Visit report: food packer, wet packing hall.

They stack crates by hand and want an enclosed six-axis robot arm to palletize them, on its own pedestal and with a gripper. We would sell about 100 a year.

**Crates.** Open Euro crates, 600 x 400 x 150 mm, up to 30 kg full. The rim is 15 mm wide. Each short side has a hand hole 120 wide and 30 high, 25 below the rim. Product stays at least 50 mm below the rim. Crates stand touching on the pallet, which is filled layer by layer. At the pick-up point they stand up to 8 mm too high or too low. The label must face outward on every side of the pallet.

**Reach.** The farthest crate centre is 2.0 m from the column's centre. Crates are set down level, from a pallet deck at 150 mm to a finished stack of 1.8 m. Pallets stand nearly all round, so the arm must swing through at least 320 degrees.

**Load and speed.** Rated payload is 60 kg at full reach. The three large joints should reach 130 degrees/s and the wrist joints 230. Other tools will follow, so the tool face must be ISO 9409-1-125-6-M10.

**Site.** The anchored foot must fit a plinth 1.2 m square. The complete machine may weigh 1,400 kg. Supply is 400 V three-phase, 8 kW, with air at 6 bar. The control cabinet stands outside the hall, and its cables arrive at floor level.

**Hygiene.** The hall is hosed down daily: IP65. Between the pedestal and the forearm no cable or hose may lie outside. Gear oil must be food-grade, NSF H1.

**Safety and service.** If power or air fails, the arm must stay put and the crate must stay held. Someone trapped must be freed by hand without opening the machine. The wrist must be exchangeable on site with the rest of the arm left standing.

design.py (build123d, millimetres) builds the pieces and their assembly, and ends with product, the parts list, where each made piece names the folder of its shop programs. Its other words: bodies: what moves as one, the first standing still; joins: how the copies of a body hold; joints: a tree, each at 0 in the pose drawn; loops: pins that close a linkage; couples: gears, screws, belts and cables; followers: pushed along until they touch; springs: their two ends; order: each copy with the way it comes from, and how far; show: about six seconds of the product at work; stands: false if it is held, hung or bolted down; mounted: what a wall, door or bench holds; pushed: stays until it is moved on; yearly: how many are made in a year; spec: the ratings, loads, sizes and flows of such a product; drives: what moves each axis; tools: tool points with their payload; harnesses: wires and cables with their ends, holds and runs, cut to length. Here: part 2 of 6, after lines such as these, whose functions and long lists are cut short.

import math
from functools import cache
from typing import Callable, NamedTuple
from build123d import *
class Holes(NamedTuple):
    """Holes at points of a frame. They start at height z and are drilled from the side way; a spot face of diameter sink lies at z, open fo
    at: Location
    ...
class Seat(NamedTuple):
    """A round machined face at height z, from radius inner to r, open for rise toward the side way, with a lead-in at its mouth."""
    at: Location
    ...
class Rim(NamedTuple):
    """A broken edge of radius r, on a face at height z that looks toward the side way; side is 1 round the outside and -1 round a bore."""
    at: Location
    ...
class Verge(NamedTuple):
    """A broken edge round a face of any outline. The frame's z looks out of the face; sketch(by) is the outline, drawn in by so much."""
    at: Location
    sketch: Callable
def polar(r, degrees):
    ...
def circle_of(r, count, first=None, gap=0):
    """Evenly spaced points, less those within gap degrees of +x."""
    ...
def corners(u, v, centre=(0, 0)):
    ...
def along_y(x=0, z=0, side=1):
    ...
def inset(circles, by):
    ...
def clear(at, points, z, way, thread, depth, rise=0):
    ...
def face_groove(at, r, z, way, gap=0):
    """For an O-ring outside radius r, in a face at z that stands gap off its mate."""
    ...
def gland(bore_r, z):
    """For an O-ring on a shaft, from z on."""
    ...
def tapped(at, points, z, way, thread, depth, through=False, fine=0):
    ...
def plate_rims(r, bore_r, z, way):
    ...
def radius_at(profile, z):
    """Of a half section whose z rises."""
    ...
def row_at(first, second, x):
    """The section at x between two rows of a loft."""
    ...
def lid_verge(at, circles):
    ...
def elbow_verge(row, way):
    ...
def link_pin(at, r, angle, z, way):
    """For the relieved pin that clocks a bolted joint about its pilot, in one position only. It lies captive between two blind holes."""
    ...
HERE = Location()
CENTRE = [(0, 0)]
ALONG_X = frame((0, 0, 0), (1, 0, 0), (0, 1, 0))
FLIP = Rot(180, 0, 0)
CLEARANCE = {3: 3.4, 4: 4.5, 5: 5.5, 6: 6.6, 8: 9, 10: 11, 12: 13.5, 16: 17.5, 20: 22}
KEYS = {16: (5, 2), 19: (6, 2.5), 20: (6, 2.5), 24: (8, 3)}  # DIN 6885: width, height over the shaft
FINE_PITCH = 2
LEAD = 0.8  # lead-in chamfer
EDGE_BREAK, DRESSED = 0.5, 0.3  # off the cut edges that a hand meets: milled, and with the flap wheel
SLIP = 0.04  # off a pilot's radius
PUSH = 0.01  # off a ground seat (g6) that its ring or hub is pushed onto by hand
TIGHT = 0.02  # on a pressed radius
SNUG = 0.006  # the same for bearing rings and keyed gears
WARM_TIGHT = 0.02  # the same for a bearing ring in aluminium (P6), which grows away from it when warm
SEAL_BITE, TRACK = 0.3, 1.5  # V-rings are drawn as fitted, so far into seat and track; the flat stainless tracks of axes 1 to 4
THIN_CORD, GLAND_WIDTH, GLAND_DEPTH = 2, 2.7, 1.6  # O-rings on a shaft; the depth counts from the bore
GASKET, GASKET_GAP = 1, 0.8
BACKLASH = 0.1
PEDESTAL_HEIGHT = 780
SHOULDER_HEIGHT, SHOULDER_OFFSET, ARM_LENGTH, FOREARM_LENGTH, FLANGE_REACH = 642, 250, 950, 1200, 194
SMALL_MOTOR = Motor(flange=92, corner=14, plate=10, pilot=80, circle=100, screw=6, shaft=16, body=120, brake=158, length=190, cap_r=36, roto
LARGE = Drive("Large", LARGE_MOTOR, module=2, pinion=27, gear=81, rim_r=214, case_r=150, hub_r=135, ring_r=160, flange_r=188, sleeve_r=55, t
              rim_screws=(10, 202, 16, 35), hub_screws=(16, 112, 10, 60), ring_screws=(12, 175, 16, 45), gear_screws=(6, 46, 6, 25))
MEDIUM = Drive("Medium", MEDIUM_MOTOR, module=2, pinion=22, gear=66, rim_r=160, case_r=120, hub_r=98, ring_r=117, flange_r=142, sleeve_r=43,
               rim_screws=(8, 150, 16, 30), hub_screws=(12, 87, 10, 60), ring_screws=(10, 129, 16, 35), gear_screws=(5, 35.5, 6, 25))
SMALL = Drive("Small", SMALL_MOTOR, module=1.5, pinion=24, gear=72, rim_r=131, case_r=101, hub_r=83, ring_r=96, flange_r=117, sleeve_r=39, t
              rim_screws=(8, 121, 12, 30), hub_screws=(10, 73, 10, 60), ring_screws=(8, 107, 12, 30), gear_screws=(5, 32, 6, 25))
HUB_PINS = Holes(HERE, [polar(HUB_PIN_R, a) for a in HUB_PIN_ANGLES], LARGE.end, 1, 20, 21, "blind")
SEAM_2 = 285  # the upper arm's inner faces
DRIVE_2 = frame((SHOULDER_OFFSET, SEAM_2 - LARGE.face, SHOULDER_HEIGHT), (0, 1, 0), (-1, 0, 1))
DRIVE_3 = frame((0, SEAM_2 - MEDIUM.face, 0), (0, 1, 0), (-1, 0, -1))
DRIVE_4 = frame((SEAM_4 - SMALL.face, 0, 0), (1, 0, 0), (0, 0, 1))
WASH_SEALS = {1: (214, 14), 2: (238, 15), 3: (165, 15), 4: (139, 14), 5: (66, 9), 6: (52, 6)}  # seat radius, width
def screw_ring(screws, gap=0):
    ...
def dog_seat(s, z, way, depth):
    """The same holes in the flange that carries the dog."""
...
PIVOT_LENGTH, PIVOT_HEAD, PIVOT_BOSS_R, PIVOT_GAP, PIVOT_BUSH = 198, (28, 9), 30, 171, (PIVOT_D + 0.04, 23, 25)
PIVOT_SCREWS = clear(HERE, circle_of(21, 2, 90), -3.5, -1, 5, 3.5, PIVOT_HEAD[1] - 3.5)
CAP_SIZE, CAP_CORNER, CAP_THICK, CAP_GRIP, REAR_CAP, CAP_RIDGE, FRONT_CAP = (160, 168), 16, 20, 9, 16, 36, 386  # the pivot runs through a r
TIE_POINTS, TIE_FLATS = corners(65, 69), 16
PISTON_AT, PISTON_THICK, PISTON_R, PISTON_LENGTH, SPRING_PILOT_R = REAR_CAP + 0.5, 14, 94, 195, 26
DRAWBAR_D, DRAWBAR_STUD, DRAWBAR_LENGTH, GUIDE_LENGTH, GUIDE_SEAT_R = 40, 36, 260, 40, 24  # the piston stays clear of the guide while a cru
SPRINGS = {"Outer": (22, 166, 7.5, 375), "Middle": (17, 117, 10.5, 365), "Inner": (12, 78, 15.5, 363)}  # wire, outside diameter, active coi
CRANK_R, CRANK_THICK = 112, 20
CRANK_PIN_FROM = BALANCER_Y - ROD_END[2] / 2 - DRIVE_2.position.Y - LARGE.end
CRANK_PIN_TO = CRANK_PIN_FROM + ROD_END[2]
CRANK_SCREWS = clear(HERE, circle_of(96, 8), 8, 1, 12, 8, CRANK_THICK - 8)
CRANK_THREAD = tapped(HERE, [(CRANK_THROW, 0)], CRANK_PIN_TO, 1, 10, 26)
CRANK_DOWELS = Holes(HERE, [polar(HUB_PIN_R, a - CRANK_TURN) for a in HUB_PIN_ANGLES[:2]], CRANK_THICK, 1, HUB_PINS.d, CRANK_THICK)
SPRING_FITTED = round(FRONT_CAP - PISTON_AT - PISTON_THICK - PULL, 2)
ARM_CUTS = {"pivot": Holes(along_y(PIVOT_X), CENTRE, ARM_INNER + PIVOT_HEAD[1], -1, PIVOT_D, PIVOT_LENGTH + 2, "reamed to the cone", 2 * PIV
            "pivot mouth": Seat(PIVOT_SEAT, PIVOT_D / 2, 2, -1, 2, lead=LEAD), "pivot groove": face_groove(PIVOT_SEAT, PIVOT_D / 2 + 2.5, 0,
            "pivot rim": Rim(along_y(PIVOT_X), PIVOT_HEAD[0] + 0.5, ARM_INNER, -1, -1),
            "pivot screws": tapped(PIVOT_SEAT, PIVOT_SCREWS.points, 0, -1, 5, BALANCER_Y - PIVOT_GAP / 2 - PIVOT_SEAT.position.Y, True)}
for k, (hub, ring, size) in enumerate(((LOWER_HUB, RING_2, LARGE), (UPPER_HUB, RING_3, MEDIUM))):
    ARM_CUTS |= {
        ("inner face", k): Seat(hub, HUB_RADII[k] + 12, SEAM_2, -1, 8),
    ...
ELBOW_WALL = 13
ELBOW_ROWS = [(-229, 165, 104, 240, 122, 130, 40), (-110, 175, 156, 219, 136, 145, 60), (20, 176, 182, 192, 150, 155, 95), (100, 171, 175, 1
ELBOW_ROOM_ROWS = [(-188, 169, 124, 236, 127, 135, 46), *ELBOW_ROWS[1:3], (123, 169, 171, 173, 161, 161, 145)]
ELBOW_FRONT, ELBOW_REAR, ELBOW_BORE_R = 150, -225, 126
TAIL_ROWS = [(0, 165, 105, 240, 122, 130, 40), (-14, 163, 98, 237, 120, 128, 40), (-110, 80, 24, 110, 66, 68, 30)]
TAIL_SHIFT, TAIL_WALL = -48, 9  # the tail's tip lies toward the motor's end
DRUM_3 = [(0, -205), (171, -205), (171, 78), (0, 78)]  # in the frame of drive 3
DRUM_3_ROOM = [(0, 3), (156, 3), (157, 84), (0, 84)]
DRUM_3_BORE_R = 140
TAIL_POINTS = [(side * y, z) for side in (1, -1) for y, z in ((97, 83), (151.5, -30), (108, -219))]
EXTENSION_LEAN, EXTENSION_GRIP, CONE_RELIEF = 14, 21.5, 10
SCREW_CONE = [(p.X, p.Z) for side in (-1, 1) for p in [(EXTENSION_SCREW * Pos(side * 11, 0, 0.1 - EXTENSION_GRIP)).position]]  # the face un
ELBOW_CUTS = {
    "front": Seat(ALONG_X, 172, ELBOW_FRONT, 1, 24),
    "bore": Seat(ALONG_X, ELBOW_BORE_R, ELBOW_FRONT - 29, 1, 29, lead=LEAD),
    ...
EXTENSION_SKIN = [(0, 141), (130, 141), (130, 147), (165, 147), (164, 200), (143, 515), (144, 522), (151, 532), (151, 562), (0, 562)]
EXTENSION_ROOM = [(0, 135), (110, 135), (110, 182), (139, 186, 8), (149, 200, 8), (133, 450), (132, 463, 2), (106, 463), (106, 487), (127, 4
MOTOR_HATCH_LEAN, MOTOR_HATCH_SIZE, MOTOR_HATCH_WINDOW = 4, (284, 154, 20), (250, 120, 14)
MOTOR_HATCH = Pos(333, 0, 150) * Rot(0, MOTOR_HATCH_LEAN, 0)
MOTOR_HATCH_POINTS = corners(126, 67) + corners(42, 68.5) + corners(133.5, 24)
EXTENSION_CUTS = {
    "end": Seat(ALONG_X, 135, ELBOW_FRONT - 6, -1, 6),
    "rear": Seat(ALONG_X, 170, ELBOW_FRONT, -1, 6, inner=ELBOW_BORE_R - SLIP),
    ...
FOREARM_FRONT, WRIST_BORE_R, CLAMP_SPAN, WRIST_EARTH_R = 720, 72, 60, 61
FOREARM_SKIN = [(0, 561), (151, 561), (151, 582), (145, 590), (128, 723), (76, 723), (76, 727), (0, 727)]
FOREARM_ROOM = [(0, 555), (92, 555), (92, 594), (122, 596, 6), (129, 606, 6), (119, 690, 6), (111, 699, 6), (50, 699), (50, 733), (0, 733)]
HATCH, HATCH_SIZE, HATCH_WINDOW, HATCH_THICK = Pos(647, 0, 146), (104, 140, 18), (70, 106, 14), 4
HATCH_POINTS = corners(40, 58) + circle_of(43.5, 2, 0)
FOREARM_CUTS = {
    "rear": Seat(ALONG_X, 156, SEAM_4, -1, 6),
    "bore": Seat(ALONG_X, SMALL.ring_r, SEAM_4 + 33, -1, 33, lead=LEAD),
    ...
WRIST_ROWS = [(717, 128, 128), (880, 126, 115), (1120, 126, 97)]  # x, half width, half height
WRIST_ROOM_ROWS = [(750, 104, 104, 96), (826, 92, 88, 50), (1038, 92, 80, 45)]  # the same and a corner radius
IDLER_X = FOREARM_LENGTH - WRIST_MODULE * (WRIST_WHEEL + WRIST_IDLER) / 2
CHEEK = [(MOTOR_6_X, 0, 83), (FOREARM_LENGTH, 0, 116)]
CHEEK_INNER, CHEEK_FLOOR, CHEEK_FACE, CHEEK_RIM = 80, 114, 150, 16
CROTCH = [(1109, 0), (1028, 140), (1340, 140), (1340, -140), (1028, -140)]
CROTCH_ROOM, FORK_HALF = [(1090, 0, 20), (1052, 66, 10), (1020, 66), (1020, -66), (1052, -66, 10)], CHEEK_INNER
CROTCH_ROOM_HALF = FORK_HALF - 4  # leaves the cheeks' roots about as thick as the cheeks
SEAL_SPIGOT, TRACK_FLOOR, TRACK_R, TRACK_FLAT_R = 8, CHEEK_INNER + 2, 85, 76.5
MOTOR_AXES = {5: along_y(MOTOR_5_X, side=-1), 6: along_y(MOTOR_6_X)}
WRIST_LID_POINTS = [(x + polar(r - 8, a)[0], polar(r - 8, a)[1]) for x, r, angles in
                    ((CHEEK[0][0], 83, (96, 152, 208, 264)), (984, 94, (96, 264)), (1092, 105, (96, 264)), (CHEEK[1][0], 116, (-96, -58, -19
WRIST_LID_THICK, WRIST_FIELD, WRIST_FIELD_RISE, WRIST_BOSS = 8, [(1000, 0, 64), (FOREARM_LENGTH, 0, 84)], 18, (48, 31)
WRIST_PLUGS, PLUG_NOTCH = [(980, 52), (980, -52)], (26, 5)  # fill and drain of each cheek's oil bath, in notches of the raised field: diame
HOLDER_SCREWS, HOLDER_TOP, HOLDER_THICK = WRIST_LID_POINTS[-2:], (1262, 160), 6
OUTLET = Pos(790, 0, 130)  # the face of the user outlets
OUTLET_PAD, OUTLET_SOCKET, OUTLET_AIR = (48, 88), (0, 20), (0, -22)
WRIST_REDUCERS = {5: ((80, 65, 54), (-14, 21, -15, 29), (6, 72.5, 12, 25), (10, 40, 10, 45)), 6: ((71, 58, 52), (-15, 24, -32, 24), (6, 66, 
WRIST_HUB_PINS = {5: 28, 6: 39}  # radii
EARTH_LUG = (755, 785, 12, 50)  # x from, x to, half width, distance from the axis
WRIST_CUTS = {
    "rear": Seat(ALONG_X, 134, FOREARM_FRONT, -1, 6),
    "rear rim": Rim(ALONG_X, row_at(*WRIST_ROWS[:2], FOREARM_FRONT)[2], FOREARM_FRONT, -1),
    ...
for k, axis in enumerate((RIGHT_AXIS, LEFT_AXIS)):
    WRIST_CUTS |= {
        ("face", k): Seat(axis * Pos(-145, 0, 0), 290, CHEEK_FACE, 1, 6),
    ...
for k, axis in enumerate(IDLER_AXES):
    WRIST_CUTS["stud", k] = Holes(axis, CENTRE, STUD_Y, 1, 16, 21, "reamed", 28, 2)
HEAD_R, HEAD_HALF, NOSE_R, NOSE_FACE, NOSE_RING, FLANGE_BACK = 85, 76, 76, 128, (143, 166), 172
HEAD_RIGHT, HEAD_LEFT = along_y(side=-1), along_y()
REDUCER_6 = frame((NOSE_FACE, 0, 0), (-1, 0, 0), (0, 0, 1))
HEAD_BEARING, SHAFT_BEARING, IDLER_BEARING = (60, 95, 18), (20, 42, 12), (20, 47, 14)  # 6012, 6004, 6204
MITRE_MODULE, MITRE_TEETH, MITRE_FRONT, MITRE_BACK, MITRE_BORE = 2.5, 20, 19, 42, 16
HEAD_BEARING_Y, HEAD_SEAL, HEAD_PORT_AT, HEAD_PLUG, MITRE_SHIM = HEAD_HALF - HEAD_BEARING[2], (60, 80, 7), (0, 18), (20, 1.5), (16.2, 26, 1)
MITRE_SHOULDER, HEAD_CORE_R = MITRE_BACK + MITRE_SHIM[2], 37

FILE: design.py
# The gears (H7) are pushed on by hand, and come off again for a change of shim. The key drives, the teeth thrust toward the shoulder, and a set screw over the key locks them.
MITRE_SEAT_R, MITRE_THREAD = MITRE_BORE / 2 - PUSH, tapped(ALONG_X, [(0, 34)], 19, 1, 5, 10, True)
REDUCER_GLANDS = {n: gland(radii[1], 16) for n, (radii, *_) in WRIST_REDUCERS.items()}
NOSE_REBATE = Seat(HERE, WRIST_REDUCERS[6][0][0] + GLAND_WIDTH, NOSE_FACE, 1, GLAND_DEPTH, inner=WRIST_REDUCERS[6][0][0])  # the nose ring's skirt covers the reducer, and seals on the head
HEAD_CUTS = {
    "nose": Seat(ALONG_X, 80, NOSE_FACE, 1, 6),
    "nose bore": Seat(ALONG_X, 58, NOSE_FACE - 26, 1, 26, lead=LEAD),
    "nose screws": tapped(REDUCER_6, screw_ring(WRIST_REDUCERS[6][2]), 0, -1, 6, 15),
    "hub": Seat(HEAD_RIGHT, 54, HEAD_HALF - 2, 1, 2, lead=0.5),
    "hub screws": tapped(HEAD_RIGHT, screw_ring(WRIST_REDUCERS[5][3]), HEAD_HALF - 2, 1, 10, 19),
    "pin": link_pin(HEAD_RIGHT, WRIST_HUB_PINS[5], 0, HEAD_HALF - 2, 1),
    **{("port", k): Holes(HERE, [HEAD_PORT_AT], way * (HEAD_R - 3), way, HEAD_PLUG[0], 13, "tapped through", 26, 4, HEAD_PLUG[1]) for k, way in enumerate((1, -1))},
    "oil seal": Seat(HEAD_LEFT, HEAD_SEAL[1] / 2, HEAD_BEARING_Y - 9, 1, 9, lead=0.5),
    "groove": face_groove(HEAD_RIGHT, 47, HEAD_HALF - 2, 1),
    "bearing": Seat(HEAD_LEFT, HEAD_BEARING[1] / 2 - WARM_TIGHT, HEAD_HALF - HEAD_BEARING[2], 1, HEAD_BEARING[2], lead=LEAD)}
for k, axis in enumerate((HEAD_RIGHT, HEAD_LEFT)):
    HEAD_CUTS |= {("face", k): Seat(axis, 90, HEAD_HALF, 1, 6), ("seal", k): Seat(axis, HEAD_R + 9, HEAD_HALF - SEAL_SPIGOT, 1, SEAL_SPIGOT, inner=WASH_SEALS[5][0])}

# Tool flange, ISO 9409-1-125-6-M10 (z out of its face)
FLANGE_R, FLANGE_CIRCLE_R, FLANGE_PILOT, FLANGE_THICK = 80, 62.5, (40, 8), FLANGE_REACH - FLANGE_BACK  # the pilot is 80 H7
HUB_FACE, HUB_SPIGOT_R, HUB_SCREW_SEAT = NOSE_FACE - WRIST_REDUCERS[6][1][2] - FLANGE_REACH, 46, -19
FLANGE_CUTS = {
    "hub screws": clear(HERE, screw_ring(WRIST_REDUCERS[6][3]), HUB_SCREW_SEAT, 1, 10, HUB_SCREW_SEAT - HUB_FACE, -HUB_SCREW_SEAT),
    "tool screws": tapped(HERE, circle_of(FLANGE_CIRCLE_R, 6), 0, 1, 10, FLANGE_THICK, True),
    "pin": Holes(HERE, [(FLANGE_CIRCLE_R, 0)], 0, 1, 10, 12, "reamed")}
FLANGE_HUB_PIN = link_pin(HERE, WRIST_HUB_PINS[6], 0, HUB_FACE, -1)
MASTER_NOTCH = (FLANGE_R - 2, 8)  # takes the gauge's tongue at the zero of axis 6: radius to the middle of its round end, depth

# ---------------------------------------------------------------- Gripper (z up from the flange's face, x along the crate)

UNION_THICK, UNION_SPIGOT = 48, 5
ROTOR_R, STATOR_R, STATOR_SPAN, TORQUE_PIN_AT = 79, 92, (-27, -3), 153  # rotary feedthrough
STATOR_PORT_ANGLES = [(72, 75), (-80, 80)]  # air and cable: round axis 6, and from it; the cable passes over the hose holder, and the valve box under it
STATOR_PORTS = [Rot(0, 0, turn) * Pos(STATOR_R - 4, 0, -15) * Rot(0, tilt, 0) * Pos(0, 0, 20) for turn, tilt in STATOR_PORT_ANGLES]
DECK_SIZE, DECK_THICK, DECK_CORNER = (520, 376), 6, 6
GRIPPER_OFFSET = 90  # the crate's middle, ahead of axis 6
DECK_UNDER = -UNION_THICK - DECK_THICK
DECK_SCREWS = [(u - GRIPPER_OFFSET, v) for u, v in FLANGE_CUTS["tool screws"].points]
DECK_WINDOWS = [(x, y, 130, 84) for x, y in ((-170, 120), (-170, -120), (170, -120), (0, 130), (0, -130))]
TIE_SLOT = (0, 71)
CRATE_SIZE, CRATE_TOP, CRATE_RIM, CRATE_WALL, HAND_HOLE = (600, 400, 150), DECK_UNDER - 120, 15, 3, (120, 30, 25)  # hand hole: width, height, depth under the rim
GRIPPER_SIDE_THICK, GRIPPER_SIDE_FOOT = 6, 290  # the sides carry the crate's sideways load from the locators
GRIPPER_WINDOWS = [(x, z, 62, 28) for z in (DECK_UNDER - 21, DECK_UNDER - 63) for x in (-205, -123, -41, 41, 123, 205)]
CYLINDER_SIZE, CYLINDER_X, JAW_STROKE, YOKE_THICK = (62, 112, 48), 165, 25, 12  # guided cylinder, bore 32
# A hollow cushion on the foot of each side holds the crate down on the toes. It gives 22 more, and the hand hole leaves the toe 25, so a crate is picked 11 above or below its taught height
YOKE_GAP, CRATE_PLAY, CUSHION_LENGTH, CUSHION_FREE, CUSHION_WALL, CUSHION_CLIP = 10, 28, 500, 32, 3, 10
TOE_CHAMFER = (1.5, 30)  # height, angle
CYLINDER_PORTS = (CYLINDER_X + 9, CYLINDER_X + 50)
CYLINDER_SCREWS, YOKE_SCREWS = corners(12, 21, (29, 0)), corners(40, 12, (0, -CYLINDER_SIZE[2] / 2))
JAW_X = CYLINDER_X + CYLINDER_SIZE[0] + JAW_STROKE + YOKE_GAP + YOKE_THICK
JAW_THICK, JAW_WIDTH, JAW_DROP = 5, 100, DECK_UNDER - CRATE_TOP + HAND_HOLE[2]
JAW_TOE = CRATE_SIZE[0] / 2 - 2 - JAW_X  # ends inside the crate's outline, so that crates stand flush
# Four pins enter the crate's corners: they centre it, and take all sideways load off the jaws
LOCATOR_R, LOCATOR_SHANK_R, LOCATOR_PLAY, LOCATOR_TIP, LOCATOR_TOP = 10, 18, 3, -30, CRATE_PLAY + 41  # the play is twice what a crate 0.5% short takes from each side
LOCATOR_AT = [size / 2 - CRATE_RIM - LOCATOR_PLAY - LOCATOR_R for size in CRATE_SIZE[:2]]
LOCATOR_THREADS = tapped(ALONG_X, [(0, CRATE_PLAY + 10), (0, LOCATOR_TOP - 10)], DECK_SIZE[1] / 2 - LOCATOR_AT[1], 1, 6, 14)
SENSOR_THREAD = tapped(HERE, [(244, -70)], DECK_THICK, 1, 12, DECK_THICK, True, fine=1)
VALVE_AT, VALVE_SIZE, VALVE_SCREWS, VALVE_WINDOW = (185, 118), (130, 124, 70), (54, 50), (84, 70)


# ---------------------------------------------------------------- Sketches and features

def outline(points, plane=Plane.XY):
    """A polygon; a third number rounds that corner."""
    face = Face(Wire.make_polygon([(p[0], p[1], 0) for p in points]))
    for u, v, r in (p for p in points if len(p) == 3):
        face = face.fillet_2d(r, [face.vertices().sort_by_distance((u, v, 0))[0]])
    return plane * face


def rounded(width, height, r, centre=(0, 0), plane=Plane.XY):
    return outline([(*p, r) if r else p for p in corners(width / 2, height / 2, centre)], plane)


def hull(circles, plane=Plane.XY):
    """The outline drawn taut round circles (u, v, r), given counter-clockwise."""
    following = circles[1:] + circles[:1]
    normals = [math.atan2(b[1] - a[1], b[0] - a[0]) - math.acos((a[2] - b[2]) / math.dist(a[:2], b[:2])) for a, b in zip(circles, following)]
    on = lambda c, angle: (c[0] + c[2] * math.cos(angle), c[1] + c[2] * math.sin(angle), 0)
    edges = []
    for k, (a, b) in enumerate(zip(circles, following)):
        middle = normals[k - 1] + (normals[k] - normals[k - 1]) % math.tau / 2
        edges += [Edge.make_three_point_arc(on(a, normals[k - 1]), on(a, middle), on(a, normals[k])), Edge.make_line(on(a, normals[k]), on(b, normals[k]))]
    return plane * Face(Wire(edges))


def across_x(x):
    return Plane.YZ.offset(x)


def across_y(y):
    return Plane.XZ.offset(-y)


def level(z):
    return Plane.XY.offset(z)


def turned(profile, at=HERE, mode=Mode.ADD):
    """Revolves a half section (r, z) about the frame's z."""
    revolve(at * outline(profile, Plane.XZ), Axis(at.position, Plane(at).z_dir), mode=mode)


def band(inner, outer, z0, z1):
    return [(inner, z0), (outer, z0), (outer, z1), (inner, z1)]


def raised(sketch, z0, z1, at=HERE, mode=Mode.ADD):
    """Extrudes sketches drawn in XY from z0 to z1 of the frame."""
    sketches = sketch if isinstance(sketch, list) else [sketch]
    extrude([at * Pos(0, 0, z0) * s for s in sketches], z1 - z0, dir=Plane(at).z_dir, mode=mode)


def disc(r, centre=(0, 0)):
    return Pos(*centre) * Face(Wire.make_circle(r))


def sector(inner, outer, start, end):
    arcs = [[polar(r, a) for a in (start, (start + end) / 2, end)] for r in (inner, outer)]
    return Face(Wire([Edge.make_three_point_arc(*arcs[1]), Edge.make_line(arcs[1][2], arcs[0][2]), Edge.make_three_point_arc(*arcs[0][::-1]), Edge.make_line(arcs[0][0], arcs[1][0])]))


def hexagon(flats):
    return outline(circle_of(flats / math.sqrt(3), 6, 0))


def pilot_drill(h):
    """Diameter and full depth of the drill that goes before a tap or reamer."""
    if h.kind.startswith("tapped"):
        return round(h.d - h.pitch - 0.01, 1) if h.d != 8 else 6.8, h.depth + 2 * h.pitch
    if h.kind.startswith("reamed"):
        return round(h.d) - (0.2 if h.d <= 13 else 0.5), h.depth + 0.5 * (h.kind == "reamed")
    return h.d, h.depth


def machined(*features):
    """Cuts seats, holes and edge breaks."""
    for f in features:
        if isinstance(f, Verge):
            kept = Solid.make_loft([(Pos(0, 0, z) * f.sketch(EDGE_BREAK + z)).outer_wire() for z in (-3, 1)], ruled=True)
            add(f.at * (Solid.extrude(Pos(0, 0, -2.5) * f.sketch(-1.5), (0, 0, 3)) - kept), mode=Mode.SUBTRACT)
            continue
        if isinstance(f, Rim):
            turned([(f.r + f.side * out, f.z + f.way * h) for out, h in ((-1 - EDGE_BREAK, 1), (1, 1), (1, -1 - EDGE_BREAK))], f.at, Mode.SUBTRACT)
            continue
        if isinstance(f, Seat):
            mouth = [(f.r, f.rise - f.lead), (f.r + f.lead, f.rise)] if f.lead else [(f.r, f.rise)]
            turned([(r, f.z + f.way * h) for r, h in [(f.inner, 0), (f.r, 0), *mouth, (f.inner, f.rise)]], f.at, Mode.SUBTRACT)
            continue
        core, deep = pilot_drill(f)
        profile = [(0, f.rise), (f.sink / 2, f.rise), (f.sink / 2, 0)] if f.sink else [(0, 0)]
        profile += [(f.d / 2, 0), (f.d / 2, -f.depth)]
        profile += [(core / 2, -f.depth), (core / 2, -deep), (0, -deep - 0.3 * core)] if "through" not in f.kind else [(0, -f.depth)]
        hole = Solid.revolve(outline(profile, Plane.XZ), 360, Axis.Z)
        add([at * hole for at in mouths(f)], mode=Mode.SUBTRACT)


def mouths(h, lift=0):
    """A place at each hole's mouth, z out of the hole."""
    return [h.at * Pos(u, v, h.z + h.way * lift) * (HERE if h.way > 0 else FLIP) for u, v in h.points]


def gear_outline(module, teeth):
    """Involute teeth of 20 degrees, one of them on +x."""
    pitch_r, pressure = module * teeth / 2, math.radians(20)
    base_r, root_r, tip_r = pitch_r * math.cos(pressure), pitch_r - 1.25 * module, pitch_r + module
    involute = lambda r: math.tan(math.acos(base_r / r)) - math.acos(base_r / r)
    half = lambda r: math.degrees((math.pi * module / 2 - BACKLASH) / (2 * pitch_r) + involute(pitch_r) - involute(max(r, base_r)))
    low, step, edges = max(base_r, root_r), 360 / teeth, []
    for k in range(teeth):
        flank = lambda r, side: polar(r, k * step + side * half(r))
        for side in (-1, 1):
            edges.append(Edge.make_three_point_arc(*(flank(r, side) for r in (low, (low + tip_r) / 2, tip_r))))
            if low > root_r:
                edges.append(Edge.make_line(flank(root_r, side), flank(low, side)))
        edges += [Edge.make_line(flank(tip_r, -1), flank(tip_r, 1)), Edge.make_line(flank(root_r, 1), polar(root_r, (k + 1) * step - half(root_r)))]
    return Face(Wire(edges))


def keyway_depth(shaft):
    return shaft / 2 + KEYS[shaft][1] + 0.3


def keyed_bore(shaft, z0, z1, tight=SNUG):
    r = shaft / 2 - tight
    turned([(0, z0), (r + LEAD, z0), (r, z0 + LEAD), (r, z1), (0, z1)], mode=Mode.SUBTRACT)
    raised(rounded(keyway_depth(shaft), KEYS[shaft][0], 0, (keyway_depth(shaft) / 2, 0)), z0, z1, mode=Mode.SUBTRACT)


def fitted_key(shaft, z0, z1):
    reach = shaft / 2 + KEYS[shaft][1]
    raised(rounded(reach, KEYS[shaft][0], 0, (reach / 2, 0)), z0, z1)


def motor_way(s):
    return rounded(s.motor.flange + 6, s.motor.flange + 6, s.motor.corner + 3, (s.offset, 0))


def revolved(profile, *features, at=HERE):
    with BuildPart() as piece:
        turned(profile, at)
        machined(*features)
    return piece.part


def stepped(circles, *levels):
    """A ruled solid through the outline round the circles, at levels (z, inset)."""
    with BuildPart() as piece:
        loft([hull(inset(circles, by), level(z)) for z, by in levels], ruled=True)
    return piece.part


def casting(skin, room, cuts, dress=()):
    """The cuts named in dress have their edges broken where they run out."""
    with BuildPart() as piece:
        add(skin)
        add(room, mode=Mode.SUBTRACT)
        for name, cut in cuts.items():
            machined(cut)
            if name in dress:
                chamfer([piece.edges().sort_by_distance(e @ 0.5).first for e in piece.edges(Select.NEW)], DRESSED)
    return piece.part


def flat(sketch, thick, *features, windows=()):
    with BuildPart() as piece:
        raised(sketch, 0, thick)
        if windows:
            raised(list(windows), 0, thick, mode=Mode.SUBTRACT)
        machined(*features)
    return piece.part


def dressed(blank):
    """A flat blank with its outline and windows broken on both faces; small holes stay square."""
    with BuildPart() as piece:
        add(blank)
        levels = piece.faces().filter_by(Plane.XY).sort_by(Axis.Z)
        chamfer([e for face in (levels[0], levels[-1]) for wire in face.wires() if wire.length > 100 for e in wire.edges()], DRESSED)
    return piece.part


def discs(points, d):
    return [disc(d / 2, p) for p in points]


# ---------------------------------------------------------------- Pedestal

FOOT_RIMS, FOOT_UNDER_RIMS = plate_rims(FOOT_R, FOOT_BORE_R, FOOT_THICK, 1), plate_rims(FOOT_R, FOOT_BORE_R, 0, -1)


def make_pedestal_foot():
    return flat(disc(FOOT_R), FOOT_THICK, ANCHORS, *FOOT_RIMS, *FOOT_UNDER_RIMS, windows=[disc(FOOT_BORE_R)])


def make_pedestal_shell():
    """Rolled sheet, welded along +x, where the cables leave; the edges of opening and seam are dressed."""
    height, notch = PEDESTAL_HEIGHT - FOOT_THICK - TOP_THICK, math.degrees(CABLE_EXIT[0] / PEDESTAL_R)
    with BuildPart() as shell:
        revolve(Rot(0, 0, PEDESTAL_SEAM / 2) * outline(band(PEDESTAL_R - PEDESTAL_WALL, PEDESTAL_R, 0, height), Plane.XZ), Axis.Z, 360 - PEDESTAL_SEAM)
        revolve(Rot(0, 0, -notch / 2) * outline(band(PEDESTAL_R - 10, PEDESTAL_R + 10, 0, CABLE_EXIT[1]), Plane.XZ), Axis.Z, notch, mode=Mode.SUBTRACT)
        chamfer([e for e in shell.edges().filter_by_position(Axis.Z, 1, height - 1) if e.length > 2 * PEDESTAL_WALL], DRESSED)
    return shell.part


TOP_CUTS = [tapped(HERE, BASE_CUTS["bolts"].points, TOP_THICK, 1, 20, TOP_THICK, True), Holes(HERE, BASE_CUTS["dowels"].points, TOP_THICK, 1, 16, 22, "reamed to the cone"),
            *(tapped(at, KIT_SCREWS, TOP_THICK, 1, 6, 15) for at in (KIT, STATION))]
TOP_RIMS, TOP_UNDER_RIMS = plate_rims(TOP_R, TOP_BORE_R, TOP_THICK, 1), plate_rims(TOP_R, TOP_BORE_R, 0, -1)


def make_pedestal_top():
    return flat(disc(TOP_R), TOP_THICK, *TOP_CUTS, *TOP_RIMS, *TOP_UNDER_RIMS, windows=[disc(TOP_BORE_R)])


def gusset_blank():
    return flat(outline(GUSSET_OUTLINE), GUSSET_THICK)


def make_pedestal_gusset():
    return dressed(gusset_blank())


# ---------------------------------------------------------------- Base

@cache
def base_skin():
    with BuildPart() as skin:
        turned(BASE_SKIN)
        for x0, x1, half, z0, z1 in (SIDE_PAD, STOP_BLOCK):
            raised(rounded(x1 - x0, 2 * half, 5, ((x0 + x1) / 2, 0)), z0, z1)
        for u, v in BASE_CUTS["bolts"].points:
            loft([hull([(u, v, r), (1.2 * u, 1.2 * v, r + 6)], level(z)) for z, r in BOLT_SCALLOP], ruled=True, mode=Mode.SUBTRACT)
            turned([(0, 20), (BOLT_BOSS_R + 2, 20), (BOLT_BOSS_R - 0.5, BASE_BOLT_SEAT + 3), (0, BASE_BOLT_SEAT + 3)], Pos(u, v))
    return skin.part


@cache
def base_room():
    direction, half, inner, z0, z1 = BASE_LUG
    with BuildPart() as room:
        turned(BASE_ROOM)
        raised(sector(inner, 210, direction - half, direction + half), z0, z1, mode=Mode.SUBTRACT)
        raised(rounded(*SIDE_WINDOW, 15, (0, -SIDE_WINDOW_DROP)), -70, 10, SIDE_FACE)
    return room.part


def make_base():
    body = casting(base_skin(), base_room(), BASE_CUTS, dress=["bolts", "drain"])
    with BuildPart() as base:
        add(body)
        for facing, at in ((rounded(*SIDE_FACING), SIDE_FACE), (rounded(*LIMITER_FACING, 0), LIMITER_SEAT)):
            raised(facing, 0, 6, at, Mode.SUBTRACT)
            chamfer(base.edges(Select.NEW), DRESSED)
    return base.part


def make_index_plate():
    with BuildPart() as plate:
        raised(sector(INDEX_R, INDEX_R + INDEX_THICK, -INDEX_ANGLE / 2, INDEX_ANGLE / 2), 0, INDEX_HEIGHT)
        machined(*(clear(h.at, CENTRE, INDEX_R + INDEX_THICK, 1, 3, INDEX_THICK + 1) for h in INDEX_SCREWS))
    return plate.part


def seal_track(n):
    r = WASH_SEALS[n][0]
    return flat(disc(r + 11), TRACK, windows=[disc(r)])


def make_base_seal_track():
    return dressed(seal_track(1))


def make_shoulder_seal_track():
    return dressed(seal_track(2))


def make_elbow_seal_track():
    return dressed(seal_track(3))


def make_forearm_seal_track():
    return dressed(seal_track(4))


STOP_DISC_HOLES = [clear(HERE, CRANK_SCREWS.points, DRAG_THICK, 1, 12, DRAG_THICK), Holes(HERE, HUB_PINS.points, DRAG_THICK, 1, HUB_PINS.d, DRAG_THICK)]


def make_stop_disc():
    middle = -BASE_LUG[0]
    return flat([disc(STOP_DISC_R), sector(STOP_DISC_R - 2, TOOTH_R, middle - TOOTH_ANGLE, middle + TOOTH_ANGLE)], DRAG_THICK, *STOP_DISC_HOLES, windows=[disc(STOP_DISC_BORE_R)])


def make_journal_disc():
    return flat(disc(JOURNAL_DISC_R), DRAG_THICK, *STOP_DISC_HOLES, windows=[disc(STOP_DISC_BORE_R)])


def make_stop_shim():
    return flat(disc(JOURNAL_DISC_R - 1), DRAG_SHIM, windows=[disc(STOP_DISC_BORE_R), *discs(CRANK_SCREWS.points, CLEARANCE[12]), *discs(HUB_PINS.points, CLEARANCE[HUB_PINS.d])])


DRAG_RING_HOLES = dog_seat(LARGE, DRAG_THICK, 1, DRAG_THICK)
RIB_GAP = TOOTH_ANGLE + DRAG_ANGLE  # half the angle that is left free for the tooth
DRAG_RING_OUTLINE = [disc(TOOTH_R), sector(STOP_DISC_R, DRAG_RING_R, 150 - RIB_GAP, 210 + RIB_GAP)]


def make_drag_ring():
    """Its narrow side passes the base's lug on the way in."""
    with BuildPart() as ring:
        raised(DRAG_RING_OUTLINE, 0, DRAG_THICK)
        raised(sector(RIB_R, TOOTH_R, RIB_GAP - 180, 180 - RIB_GAP), DRAG_THICK, 2 * DRAG_THICK)
        raised(disc(JOURNAL_DISC_R + DRAG_PLAY), 0, DRAG_THICK, mode=Mode.SUBTRACT)
        machined(*DRAG_RING_HOLES)
    return ring.part


def make_side_plate():
    return flat(rounded(*SIDE_PLATE, 8), SIDE_PLATE_THICK, windows=discs(BASE_CUTS["side screws"].points, CLEARANCE[6]))


def make_rating_plate():
    return flat(rounded(*RATING_PLATE), RATING_PLATE_THICK)


def make_side_gasket():
    return flat(rounded(*SIDE_PLATE, 8), GASKET, windows=[rounded(*SIDE_WINDOW, 15, (0, -SIDE_WINDOW_DROP)), *discs(BASE_CUTS["side screws"].points, CLEARANCE[6])])


def make_connector_plate():
    with BuildPart() as plate:
        raised(disc(PLATE_R), -PLATE_THICK, 0)
        raised(rounded(*POWER_CUTOUT, 3, POWER_AT), -PLATE_THICK, 0, mode=Mode.SUBTRACT)
        machined(*PLATE_CUTS.values())
    return plate.part


def make_connector_gasket():
    return flat(disc(PLATE_R), GASKET, windows=[disc(PLATE_R - 18), *discs(BASE_CUTS["plate screws"].points, CLEARANCE[6])])

def make_drip_hood():
    t, (foot, heel, knee, tip), (along, across) = HOOD_THICK, HOOD_PATH, HOOD_CLIP
    lift, eaves = polar(t, 90 + HOOD_SLOPE), HOOD_HEIGHT + t * math.tan(math.radians(45 - HOOD_SLOPE / 2))
    side = [foot, (*heel, 2 * t + 1), (*knee, t + 1), tip, (tip[0] + lift[0], tip[1] + lift[1]), (HOOD_WALL - t, eaves, 2 * t + 1), (HOOD_WALL - t, t, t + 1), (HOOD_FOOT, t)]
    with BuildPart() as hood:
        extrude(outline(side, Plane.XZ), HOOD_WIDTH / 2, both=True)
        raised([outline([(HOOD_FOOT, y), (HOOD_FOOT + along, y), (HOOD_FOOT, y - math.copysign(across, y))]) for y in (HOOD_WIDTH / 2, -HOOD_WIDTH / 2)], 0, t, mode=Mode.SUBTRACT)
        machined(HOOD_SCREWS)
    return hood.part


def make_brake_release_board():
    return flat(rounded(*BOARD_SIZE, 0), BOARD_THICK, windows=discs(BOARD_SUPPORTS, 3.2))


# ---------------------------------------------------------------- Shoulder

@cache
def shoulder_skin():
    x0, x1, z0, z1, reach = LUG
    x, z, r, face = SHOULDER_BOSS
    with BuildPart() as skin:
        for side in (1, -1):
            loft([rounded(x1 - x0 + grow, z1 - z0 + grow, 6, ((x0 + x1) / 2, (z0 + z1) / 2 + lift), across_y(side * y)) for y, grow, lift in ((80, 46, 20), (260, -2, 0))], ruled=True)
        turned(band(0, reach, z0 - 10, z1 + 10), mode=Mode.INTERSECT)
        turned(SKIRT, Rot(0, 0, 20))
        for rows in (HOOD_LEFT, HOOD_RIGHT):
            loft([hull(circles, across_y(y)) for y, circles in rows])
        turned(DRUM_2, DRIVE_2)
        turned([(0, face - 20), (r + 1, face - 20), (r, face - 2), (r - 2, face), (0, face)], along_y(x, z))
        turned([(0, -60), (EYE_BOSS_R + 40, -60), (EYE_BOSS_R, -12, 20), (EYE_BOSS_R, 3), (0, 3)], Pos(*EYE_AT, EYE_SEAT) * Rot(0, 0, 20))
    return skin.part


@cache
def shoulder_room():
    with BuildPart() as room:
        turned(SKIRT_ROOM, Rot(0, 0, 20))
        loft([hull(inset(circles, SHOULDER_WALL), across_y(y)) for y, circles in HOOD_LEFT[:2]] + [hull(HOOD_ROOM_END[1], across_y(HOOD_ROOM_END[0]))])
        loft([hull(inset(circles, SHOULDER_WALL + 3 * k), across_y(y)) for k, (y, circles) in enumerate(HOOD_RIGHT[:3])] + [SHOULDER_FACE * hull(inset(SHOULDER_LID, LID_FLANGE - 4), level(-23))])
        raised(hull(inset(SHOULDER_LID, LID_FLANGE)), -60, 10, SHOULDER_FACE)
        turned(DRUM_2_FLANGE, DRIVE_2, Mode.SUBTRACT)
        turned(DRUM_2_ROOM, DRIVE_2)
        turned([(0, EYE_SEAT - 64), (EYE_BOSS_R - 6, EYE_SEAT - 64), (EYE_BOSS_R + 6, EYE_SEAT), (0, EYE_SEAT)], Pos(*EYE_AT) * Rot(0, 0, 20), Mode.SUBTRACT)
    return room.part


def make_shoulder():
    return casting(shoulder_skin(), shoulder_room(), SHOULDER_CUTS, dress=["eye face"])


SHOULDER_COVER_CUTS = {"face": Seat(Pos(95, 0, 0), 220, 0, -1, 6), "verge": lid_verge(FLIP, inset(SHOULDER_LID, 0.2)), "screws": Holes(HERE, SHOULDER_LID_POINTS, 8, 1, CLEARANCE[8], 8, "through", 20, 16)}


def shoulder_cover_skin():
    return stepped(SHOULDER_LID, (-3, 0), (9, 1), (SHOULDER_LID_RISE, 45))


def shoulder_cover_room():
    return stepped(SHOULDER_LID, (-4, LID_FLANGE), (SHOULDER_LID_RISE - 8, 48))


def make_shoulder_cover():
    return casting(shoulder_cover_skin(), shoulder_cover_room(), SHOULDER_COVER_CUTS, dress=["screws"])


def make_shoulder_gasket():
    return flat(hull(SHOULDER_LID), GASKET, windows=[hull(inset(SHOULDER_LID, LID_FLANGE)), *discs(SHOULDER_LID_POINTS, CLEARANCE[8])])


# ---------------------------------------------------------------- Upper arm

def arm_section(half):
    """Circles (y, z, r): the edge of the raised outer panel, the outer corner, the crease and the inner corner."""
    side = [(ARM_OUTER - 18, half - 62, 18), (ARM_OUTER - 57, half - 54, 50), (ARM_PARTING, half - 60, 60), (ARM_INNER + 35, half - 42, 35)]
    return side + [(y, -z, r) for y, z, r in reversed(side)]


def arm_beam(wall=0):
    loft([hull(inset(arm_section(half), wall), across_x(x)) for x, half in zip((0, ARM_LENGTH), ARM_HALF_WIDTHS)], ruled=True)


@cache
def arm_skin():
    with BuildPart() as skin:
        arm_beam()
        for hub, profile in zip((LOWER_HUB * Rot(0, 0, 180), UPPER_HUB), HUB_SKINS):
            turned(profile, hub)
    return skin.part


@cache
def arm_room():
    """In the hubs it follows the draft outside, so that their walls are even and freeze toward the risers."""
    hubs = (LOWER_HUB * Rot(0, 0, 180), UPPER_HUB)
    floor, roof = SEAM_2 + 17, ARM_FACE - 26
    with BuildPart() as room:
        arm_beam(ARM_WALL)
        for hub, skin, root, r, opening, size, grip in zip(hubs, HUB_SKINS, HUB_ROOTS, HUB_RADII, OPENINGS, (LARGE, MEDIUM), ARM_GRIPS):
            wall = [(radius_at(skin, y) - HUB_WALL, y) for y in (floor + 10, ARM_PARTING, roof - 20)]
            turned([(0, roof), (r - 4, roof), (r + 8, roof + 10), (0, roof + 10)], hub, Mode.SUBTRACT)
            turned([(0, floor), (root - 22, floor), *wall, (opening, roof - 1), (opening, ARM_FACE + 10), (0, ARM_FACE + 10)], hub)
            turned([(0, floor - 2), (size.flange_r + 5, floor - 2), (size.flange_r + 2, SEAM_2 + grip + 2), (0, SEAM_2 + grip + 2)], hub, Mode.SUBTRACT)
            turned(band(0, size.ring_r - 4, SEAM_2 - 10, floor + 20), hub)
        for side in (1, -1):
            turned([(0, side * PIVOT_GAP / 2), (PIVOT_BOSS_R, side * PIVOT_GAP / 2), (PIVOT_BOSS_R + 20, side * 100), (0, side * 100)], along_y(PIVOT_X) * Pos(0, 0, BALANCER_Y), Mode.SUBTRACT)
        for x, z in TIE_BRIDGES:
            raised(outline([(x + 34, ARM_INNER), (x + 22, TIE_BRIDGE_TOP, 8), (x - 22, TIE_BRIDGE_TOP, 8), (x - 34, ARM_INNER)]), z - 4, z + 4, mode=Mode.SUBTRACT)
            raised(rounded(26, 24, 6, (x, TIE_BRIDGE_TOP - 19)), z - 4, z + 4)
    return room.part


def make_upper_arm():
    return casting(arm_skin(), arm_room(), ARM_CUTS)


def arm_cover_profile(k):
    r, top, rise = HUB_RADII[k], COVER_FLATS[k], COVER_RISE[k]
    return [(COVER_BORES[k], -3), (r, -3), (r - 0.5, COVER_EDGE, 3), (top, rise, 6), (0, rise), (0, rise - COVER_WALL), (top - 2, rise - COVER_WALL, 6), (COVER_BORES[k] - 2, COVER_EDGE + 3, 6)]


def arm_cover_cuts(k):
    return {"face": Seat(HERE, HUB_RADII[k] + 4, 0, -1, 6), "rim": Rim(HERE, radius_at(arm_cover_profile(k), 0), 0, -1),
            "screws": clear(HERE, ARM_CUTS["cover screws", k].points, COVER_SEAT, 1, COVER_THREAD[k], COVER_SEAT)}


def cover_notches(k, by=0):
    return [hull([(far * u, far * v, COVER_NOTCH[k] / 2 - by) for far in (1, 1.2)]) for u, v in arm_cover_cuts(k)["screws"].points]


def arm_cover(k):
    with BuildPart() as cover:
        turned(arm_cover_profile(k))
        raised(cover_notches(k), COVER_SEAT, COVER_RISE[k], mode=Mode.SUBTRACT)
        chamfer(cover.edges(Select.NEW), DRESSED)
        machined(*arm_cover_cuts(k).values())
    return cover.part


def make_lower_arm_cover():
    return arm_cover(0)


def make_upper_arm_cover():
    return arm_cover(1)


# ---------------------------------------------------------------- Balancer

CRANK_PROFILE = [(LARGE.bore_r, -3), (LARGE.sleeve_r - SLIP - LEAD, -3), (LARGE.sleeve_r - SLIP, LEAD - 3), (LARGE.sleeve_r - SLIP, 0), (CRANK_R, 0), (CRANK_R, CRANK_THICK), (LARGE.bore_r, CRANK_THICK)]
CRANK_COLLAR_R, CRANK_PIN_R = 19, CRANK_PIN_D / 2 - 0.015
CRANK_MOUTH = Seat(HERE, LARGE.bore_r, CRANK_THICK - 4, 1, 4, lead=2)


def make_crank():
    with BuildPart() as crank:
        turned(CRANK_PROFILE)
        pin = CRANK_PIN_R
        turned([(0, CRANK_THICK), (CRANK_COLLAR_R, CRANK_THICK), (CRANK_COLLAR_R, CRANK_PIN_FROM), (pin, CRANK_PIN_FROM), (pin, CRANK_PIN_TO - LEAD), (pin - LEAD, CRANK_PIN_TO), (0, CRANK_PIN_TO)], Pos(CRANK_THROW, 0, 0))
        machined(CRANK_SCREWS, CRANK_DOWELS, CRANK_THREAD, CRANK_MOUTH)
    return crank.part


CAP_SCREWS, REAR_CAP_SCREWS = (clear(HERE, TIE_POINTS, CAP_GRIP, 1, 10, CAP_GRIP, thick - CAP_GRIP) for thick in (CAP_THICK, REAR_CAP))
GUIDE_SEAT = Seat(HERE, GUIDE_SEAT_R, -1, 1, CAP_THICK + 1)
PIVOT_BORE = Holes(along_y(z=REAR_CAP), CENTRE, CAP_SIZE[1] / 2, 1, PIVOT_BUSH[1], CAP_SIZE[1], "reamed through")


def make_rear_spring_cap():
    with BuildPart() as cap:
        raised(rounded(*CAP_SIZE, 0), 0, REAR_CAP)
        raised(rounded(CAP_RIDGE, CAP_SIZE[1], 0), REAR_CAP, 2 * REAR_CAP)
        machined(REAR_CAP_SCREWS, PIVOT_BORE)
    return cap.part


def make_front_spring_cap():
    return flat(rounded(*CAP_SIZE, CAP_CORNER), CAP_THICK, CAP_SCREWS, GUIDE_SEAT)


TIE_LENGTH = FRONT_CAP - REAR_CAP
TIE_THREADS = [tapped(HERE, CENTRE, 0, -1, 10, 29), tapped(HERE, CENTRE, TIE_LENGTH, 1, 10, 29)]


def make_tie_bar():
    return flat(hexagon(TIE_FLATS), TIE_LENGTH, *TIE_THREADS)


STUD_THREAD, STUD_DEPTH = 24, 40
PISTON_OUTSIDE = [(PISTON_R, 0), (PISTON_R, PISTON_THICK), (SPRING_PILOT_R, PISTON_THICK), (SPRING_PILOT_R, 40), (22, 60), (22, PISTON_LENGTH)]
PISTON_FLATS, PISTON_NOTCH_R = SPRINGS["Outer"][1], 10.5
DRAWBAR_FLATS = (36, 22)  # across, length


def flats(across, z0, z1):
    """Cuts two flats, square to y."""
    raised([rounded(2 * across, across, 0, (0, side * across)) for side in (1, -1)], z0, z1, mode=Mode.SUBTRACT)


def make_spring_piston():
    """Its notches straddle the tie bars, which hold it while the drawbar is torqued."""
    core = (STUD_THREAD - FINE_PITCH) / 2
    with BuildPart() as piston:
        turned([*PISTON_OUTSIDE, (STUD_THREAD / 2, PISTON_LENGTH), (STUD_THREAD / 2, PISTON_LENGTH - STUD_DEPTH), (core, PISTON_LENGTH - STUD_DEPTH), (core, 0)])
        flats(PISTON_FLATS, 0, PISTON_THICK)
        raised(discs(TIE_POINTS, 2 * PISTON_NOTCH_R), 0, PISTON_THICK, mode=Mode.SUBTRACT)
    return piston.part


DRAWBAR_SOCKET, DRAWBAR_RELIEF = (30, 50, 55), (10.5, 4)  # thread, its depth, drilled depth; relief radius and width
DRAWBAR_OUTSIDE = [(STUD_THREAD / 2 - 1.5, -DRAWBAR_STUD), (STUD_THREAD / 2, 1.5 - DRAWBAR_STUD), (STUD_THREAD / 2, 0), (DRAWBAR_D / 2 - LEAD, 0), (DRAWBAR_D / 2, LEAD), (DRAWBAR_D / 2, DRAWBAR_LENGTH)]


def make_drawbar():
    (thread, deep, drilled), (neck, wide) = DRAWBAR_SOCKET, DRAWBAR_RELIEF
    end, core = DRAWBAR_LENGTH, (thread - FINE_PITCH) / 2
    socket = [(thread / 2, end), (thread / 2, end - deep), (core, end - deep), (core, end - drilled), (0, end - drilled)]
    with BuildPart() as bar:
        turned([(0, -DRAWBAR_STUD), *DRAWBAR_OUTSIDE, *socket])
        machined(Seat(HERE, STUD_THREAD, -wide, 1, wide, inner=neck))
        flats(DRAWBAR_FLATS[0], end - DRAWBAR_FLATS[1], end)
    return bar.part


GUIDE_BORE_R = DRAWBAR_D / 2 + 0.1
GUIDE_OUTSIDE = [(24, -GUIDE_LENGTH), (SPRING_PILOT_R, -20), (SPRING_PILOT_R, 0), (GUIDE_SEAT_R + 2 * TIGHT, 0), (GUIDE_SEAT_R + 2 * TIGHT, CAP_THICK - LEAD), (GUIDE_SEAT_R + 2 * TIGHT - LEAD, CAP_THICK)]


def make_guide_bush():
    return revolved([(GUIDE_BORE_R, -GUIDE_LENGTH), *GUIDE_OUTSIDE, (GUIDE_BORE_R, CAP_THICK)])


PIVOT_PIN_R = PIVOT_D / 2 - 0.015
PIVOT_OUTSIDE = [(PIVOT_HEAD[0] - EDGE_BREAK, -PIVOT_HEAD[1]), (PIVOT_HEAD[0], EDGE_BREAK - PIVOT_HEAD[1]), (PIVOT_HEAD[0], 0), (PIVOT_PIN_R, 0), (PIVOT_PIN_R, PIVOT_LENGTH - 1), (PIVOT_D / 2 - 1, PIVOT_LENGTH)]


def make_pivot_pin():
    return revolved([(0, -PIVOT_HEAD[1]), *PIVOT_OUTSIDE, (0, PIVOT_LENGTH)], PIVOT_SCREWS)


def balancer_spring(wire, outside, *_):
    return revolved(band(outside / 2 - wire, outside / 2, 0, SPRING_FITTED))


def make_outer_spring():
    return balancer_spring(*SPRINGS["Outer"])


def make_middle_spring():
    return balancer_spring(*SPRINGS["Middle"])


def make_inner_spring():
    return balancer_spring(*SPRINGS["Inner"])


# ---------------------------------------------------------------- Elbow, extension, forearm

def elbow_section(row, wall=0, shift=0, plane=None):
    x, half, top, bottom, above, below, r = row
    circles = [(half - r, 0), (above - r, top - r), (r - above, top - r), (r - half, 0), (r - below, r - bottom), (below - r, r - bottom)]
    if top <= r:  # at the tail's tip the crease lies halfway up
        circles[0], circles[3] = (half - r, (top - bottom) / 2), (r - half, (top - bottom) / 2)
    return hull([(y + shift, z, r - wall) for y, z in circles], plane or across_x(x))


@cache
def elbow_skin():
    with BuildPart() as skin:
        loft([elbow_section(row) for row in ELBOW_ROWS])
        turned(DRUM_3, DRIVE_3)
    return skin.part


@cache
def elbow_room():
    flange = ELBOW_ROOM_ROWS[-1][0]
    with BuildSketch() as keyhole:
        Circle(DRUM_3_BORE_R)
        add(motor_way(MEDIUM))
        fillet([v for v in keyhole.vertices() if abs(math.hypot(v.X, v.Y) - DRUM_3_BORE_R) < 0.01], 5)
    with BuildPart() as room:
        raised(keyhole.face(), -150, 8, DRIVE_3)
        split(bisect_by=across_x(flange), keep=Keep.BOTTOM)
        turned(DRUM_3_ROOM, DRIVE_3)
        loft([elbow_section(row, ELBOW_WALL) for row in ELBOW_ROOM_ROWS])
        raised(elbow_section(ELBOW_ROWS[0], LID_FLANGE, plane=Plane.XY), ELBOW_REAR - 10, ELBOW_REAR + 45, ALONG_X)
        turned(band(0, ELBOW_BORE_R - 4, flange - 10, ELBOW_FRONT + 30), ALONG_X)
    return room.part


def make_elbow():
    body, (inner, outer) = casting(elbow_skin(), elbow_room(), ELBOW_CUTS), SCREW_CONE
    with BuildPart() as elbow:
        add(body)
        turned([inner, outer, (outer[0], outer[1] - CONE_RELIEF), (inner[0], outer[1] - CONE_RELIEF)], ALONG_X, Mode.SUBTRACT)
    return elbow.part


ELBOW_COVER_CUTS = {"face": Seat(ALONG_X, 300, 0, 1, 6), "verge": elbow_verge(row_at((3, *TAIL_ROWS[0][1:]), TAIL_ROWS[1], 0), 1),
                    "screws": Holes(ALONG_X, TAIL_POINTS, -7, -1, CLEARANCE[8], 7, "through", 18, 75)}


def elbow_cover_skin():
    mouth, waist, tip = TAIL_ROWS
    with BuildPart() as skin:
        loft([elbow_section(mouth, plane=across_x(3)), elbow_section(waist), elbow_section(tip, shift=TAIL_SHIFT)], ruled=True)
    return skin.part


def elbow_cover_room():
    mouth, waist, tip = TAIL_ROWS
    with BuildPart() as room:
        loft([elbow_section(mouth, LID_FLANGE, plane=across_x(4)), elbow_section(waist, LID_FLANGE, plane=across_x(waist[0] - 8)), elbow_section(tip, 5, TAIL_SHIFT, across_x(tip[0] + TAIL_WALL))], ruled=True)
    return room.part


def make_elbow_cover():
    return casting(elbow_cover_skin(), elbow_cover_room(), ELBOW_COVER_CUTS, dress=["screws"])


def make_elbow_gasket():
    return flat(elbow_section(TAIL_ROWS[0], plane=Plane.XY), GASKET, windows=[elbow_section(TAIL_ROWS[0], LID_FLANGE, plane=Plane.XY), *discs(TAIL_POINTS, CLEARANCE[8])])


@cache
def extension_room():
    with BuildPart() as room:
        turned(EXTENSION_ROOM, ALONG_X)
        raised(motor_way(SMALL), -30, 10, DRIVE_4)
        raised(rounded(40, MOTOR_HATCH_SIZE[1], 0, (-MOTOR_HATCH_SIZE[0] / 2, 0)), -16, 10, MOTOR_HATCH, Mode.SUBTRACT)  # a sill for the rear screws
        raised(rounded(*MOTOR_HATCH_WINDOW), -40, 10, MOTOR_HATCH)
    return room.part


@cache
def extension_skin():
    with BuildPart() as skin:
        turned(EXTENSION_SKIN, ALONG_X)
        loft([MOTOR_HATCH * hatch_outline(MOTOR_HATCH_SIZE, grow, z) for z, grow in ((-30, 6), (3, 0))], ruled=True)
    return skin.part


def make_extension():
    body = casting(extension_skin(), extension_room(), EXTENSION_CUTS)
    with BuildPart() as extension:
        add(body)
        raised(hatch_outline(MOTOR_HATCH_SIZE, 1), 0, 8, MOTOR_HATCH, Mode.SUBTRACT)
    return extension.part


def hatch_outline(size, grow=0, z=0):
    width, length, corner = size
    return rounded(width + 2 * grow, length + 2 * grow, corner + grow, plane=level(z))


@cache
def forearm_skin():
    with BuildPart() as skin:
        turned(FOREARM_SKIN, ALONG_X)
        loft([HATCH * hatch_outline(HATCH_SIZE, grow, z) for z, grow in ((-42, 1.5), (3, 0))], ruled=True)
    return skin.part


@cache
def forearm_room():
    with BuildPart() as room:
        turned(FOREARM_ROOM, ALONG_X)
        raised(rounded(*HATCH_WINDOW), -50, 10, HATCH)
    return room.part


def make_forearm():
    body = casting(forearm_skin(), forearm_room(), FOREARM_CUTS)
    with BuildPart() as forearm:
        add(body)
        raised(hatch_outline(HATCH_SIZE, 1), 0, 6, HATCH, Mode.SUBTRACT)
    return forearm.part


def make_extension_cover():
    return flat(rounded(*MOTOR_HATCH_SIZE), HATCH_THICK, windows=discs(MOTOR_HATCH_POINTS, CLEARANCE[5]))


def make_extension_gasket():
    return flat(rounded(*MOTOR_HATCH_SIZE), GASKET, windows=[rounded(*MOTOR_HATCH_WINDOW), *discs(MOTOR_HATCH_POINTS, CLEARANCE[5])])


def make_forearm_cover():
    return flat(rounded(*HATCH_SIZE), HATCH_THICK, windows=discs(HATCH_POINTS, CLEARANCE[5]))


def make_forearm_gasket():
    return flat(rounded(*HATCH_SIZE), GASKET, windows=[rounded(*HATCH_WINDOW), *discs(HATCH_POINTS, CLEARANCE[5])])


# ---------------------------------------------------------------- Wrist

@cache
def wrist_skin():
    with BuildPart() as skin:
        loft([Face(Wire.make_ellipse(half, high - 0.01, across_x(x))) for x, half, high in WRIST_ROWS])
        loft([hull(inset(CHEEK, by), across_y(y)) for y, by in ((-CHEEK_FACE - 3, 0), (0, -3), (CHEEK_FACE + 3, 0))], ruled=True)
        loft([OUTLET * hull([(0, side * (OUTLET_PAD[1] - OUTLET_PAD[0]) / 2, OUTLET_PAD[0] / 2 + grow) for side in (1, -1)], level(z)) for z, grow in ((-24, 6), (3, 0))], ruled=True)
    return skin.part


@cache
def wrist_room():
    """The motors' room, their windows, the two gear pockets and the gap of the fork."""
    with BuildPart() as room:
        loft([rounded(2 * half, 2 * high, r, plane=across_x(x)) for x, half, high, r in WRIST_ROOM_ROWS], ruled=True)
        turned(band(0, WRIST_BORE_R - 4, FOREARM_FRONT - 10, FOREARM_FRONT + 40), ALONG_X)
        for side, axis in zip((-1, 1), MOTOR_AXES.values()):
            raised(rounded(SMALL_MOTOR.flange + 4, SMALL_MOTOR.flange + 4, SMALL_MOTOR.corner + 2), 50, CHEEK_FLOOR + 5, axis)
            raised(hull(inset(CHEEK, CHEEK_RIM)), CHEEK_FLOOR, CHEEK_FACE + 10, along_y(side=side))
        raised(outline(CROTCH), -FORK_HALF, FORK_HALF, along_y())
        for bore in (WRIST_CUTS["reducer bore"], WRIST_CUTS["trunnion bore"]):
            turned(band(0, bore.r - 5, bore.z, CHEEK_FLOOR + 1), bore.at)
        raised(outline(CROTCH_ROOM), -CROTCH_ROOM_HALF, CROTCH_ROOM_HALF, along_y())
        x0, x1, half, reach = EARTH_LUG
        raised(rounded(x1 - x0, 2 * half, 4, ((x0 + x1) / 2, 0)), -110, -reach, mode=Mode.SUBTRACT)
    return room.part


def make_wrist_housing():
    return casting(wrist_skin(), wrist_room(), WRIST_CUTS, dress=["outlet"])


WRIST_COVER_CUTS = {"face": Seat(Pos(1055, 0, 0), 290, 0, -1, 6), "verge": lid_verge(FLIP, CHEEK), "screws": clear(HERE, WRIST_LID_POINTS, WRIST_LID_THICK - 1.5, 1, 6, WRIST_LID_THICK - 1.5, 2),
                    "plugs": Holes(HERE, WRIST_PLUGS, WRIST_FIELD_RISE - PLUG_NOTCH[1], 1, 10, 11, "tapped through", PLUG_NOTCH[0], PLUG_NOTCH[1] + 1, fine=1)}


def wrist_cover_skin():
    boss, high = WRIST_BOSS
    plates = stepped(CHEEK, (-3, 0), (WRIST_LID_THICK, 0.5)), stepped(WRIST_FIELD, (WRIST_LID_THICK - 1, -5), (WRIST_FIELD_RISE, 0))
    with BuildPart() as skin:
        add(plates)
        turned([(0, WRIST_LID_THICK), (boss + 3, WRIST_LID_THICK), (boss, high, 4), (0, high)], Pos(IDLER_X, 0, 0))
    return skin.part


def wrist_cover_room():
    boss, high = WRIST_BOSS
    plates = stepped(CHEEK, (-4, CHEEK_RIM), (3, CHEEK_RIM + 3)), stepped(WRIST_FIELD, (1, 2), (WRIST_FIELD_RISE - 6, 6))
    with BuildPart() as room:
        add(plates)
        turned([(0, 2), (boss - 4, 2), (boss - 6, high - 6, 3), (0, high - 6)], Pos(IDLER_X, 0, 0))
        for centre in WRIST_PLUGS:
            turned([(0, 2), (15, 2), (19, WRIST_FIELD_RISE), (0, WRIST_FIELD_RISE)], Pos(*centre), Mode.SUBTRACT)
    return room.part


def make_wrist_cover():
    return casting(wrist_cover_skin(), wrist_cover_room(), WRIST_COVER_CUTS, dress=["screws", "plugs"])


def make_wrist_gasket():
    return flat(hull(CHEEK), GASKET, windows=[hull(inset(CHEEK, CHEEK_RIM)), *discs(WRIST_LID_POINTS, CLEARANCE[6])])


def make_hose_holder():
    """An open frame; the hoses are tied to the bar at its top."""
    (front, rear), (x, z) = HOLDER_SCREWS, HOLDER_TOP
    window = outline([(front[0] - 3, front[1] + 14, 4), (x + 8, z - 1, 3), (x - 10, z - 1, 3), (rear[0] + 22, rear[1] + 6, 3)])
    return flat(hull([(*front, 7), (x + 12, z, 7), (x - 12, z, 7), (*rear, 7)]), HOLDER_THICK, windows=[window, *discs(HOLDER_SCREWS, CLEARANCE[6])])


@cache
def head_skin():
    with BuildPart() as skin:
        turned(band(0, HEAD_R, -HEAD_HALF - 3, HEAD_HALF + 3), HEAD_LEFT * Rot(0, 0, 180))
        turned(band(0, NOSE_R, 0, NOSE_FACE + 3), ALONG_X)
    return skin.part


@cache
def head_room():
    with BuildPart() as room:
        turned([(0, -44), (62, -44), (70, -36), (70, 42), (62, 50), (HEAD_CORE_R, 50), (HEAD_CORE_R, HEAD_HALF + 10), (0, HEAD_HALF + 10)], HEAD_LEFT * Rot(0, 0, 180))
        turned([(0, 0), (35, 0), (35, 56), (54, 90), (54, NOSE_FACE + 10), (0, NOSE_FACE + 10)], ALONG_X)
    return room.part


def make_wrist_head():
    return casting(head_skin(), head_room(), HEAD_CUTS, dress=[("port", 0), ("port", 1)])


def ring_piece(outside, inside, *features):
    """A turned ring from its outer and inner contours, both with z rising."""
    return revolved([*outside, *reversed(inside)], *features)


TRACK_THICK = TRACK_FLOOR - (HEAD_HALF - SEAL_SPIGOT + WASH_SEALS[5][1])
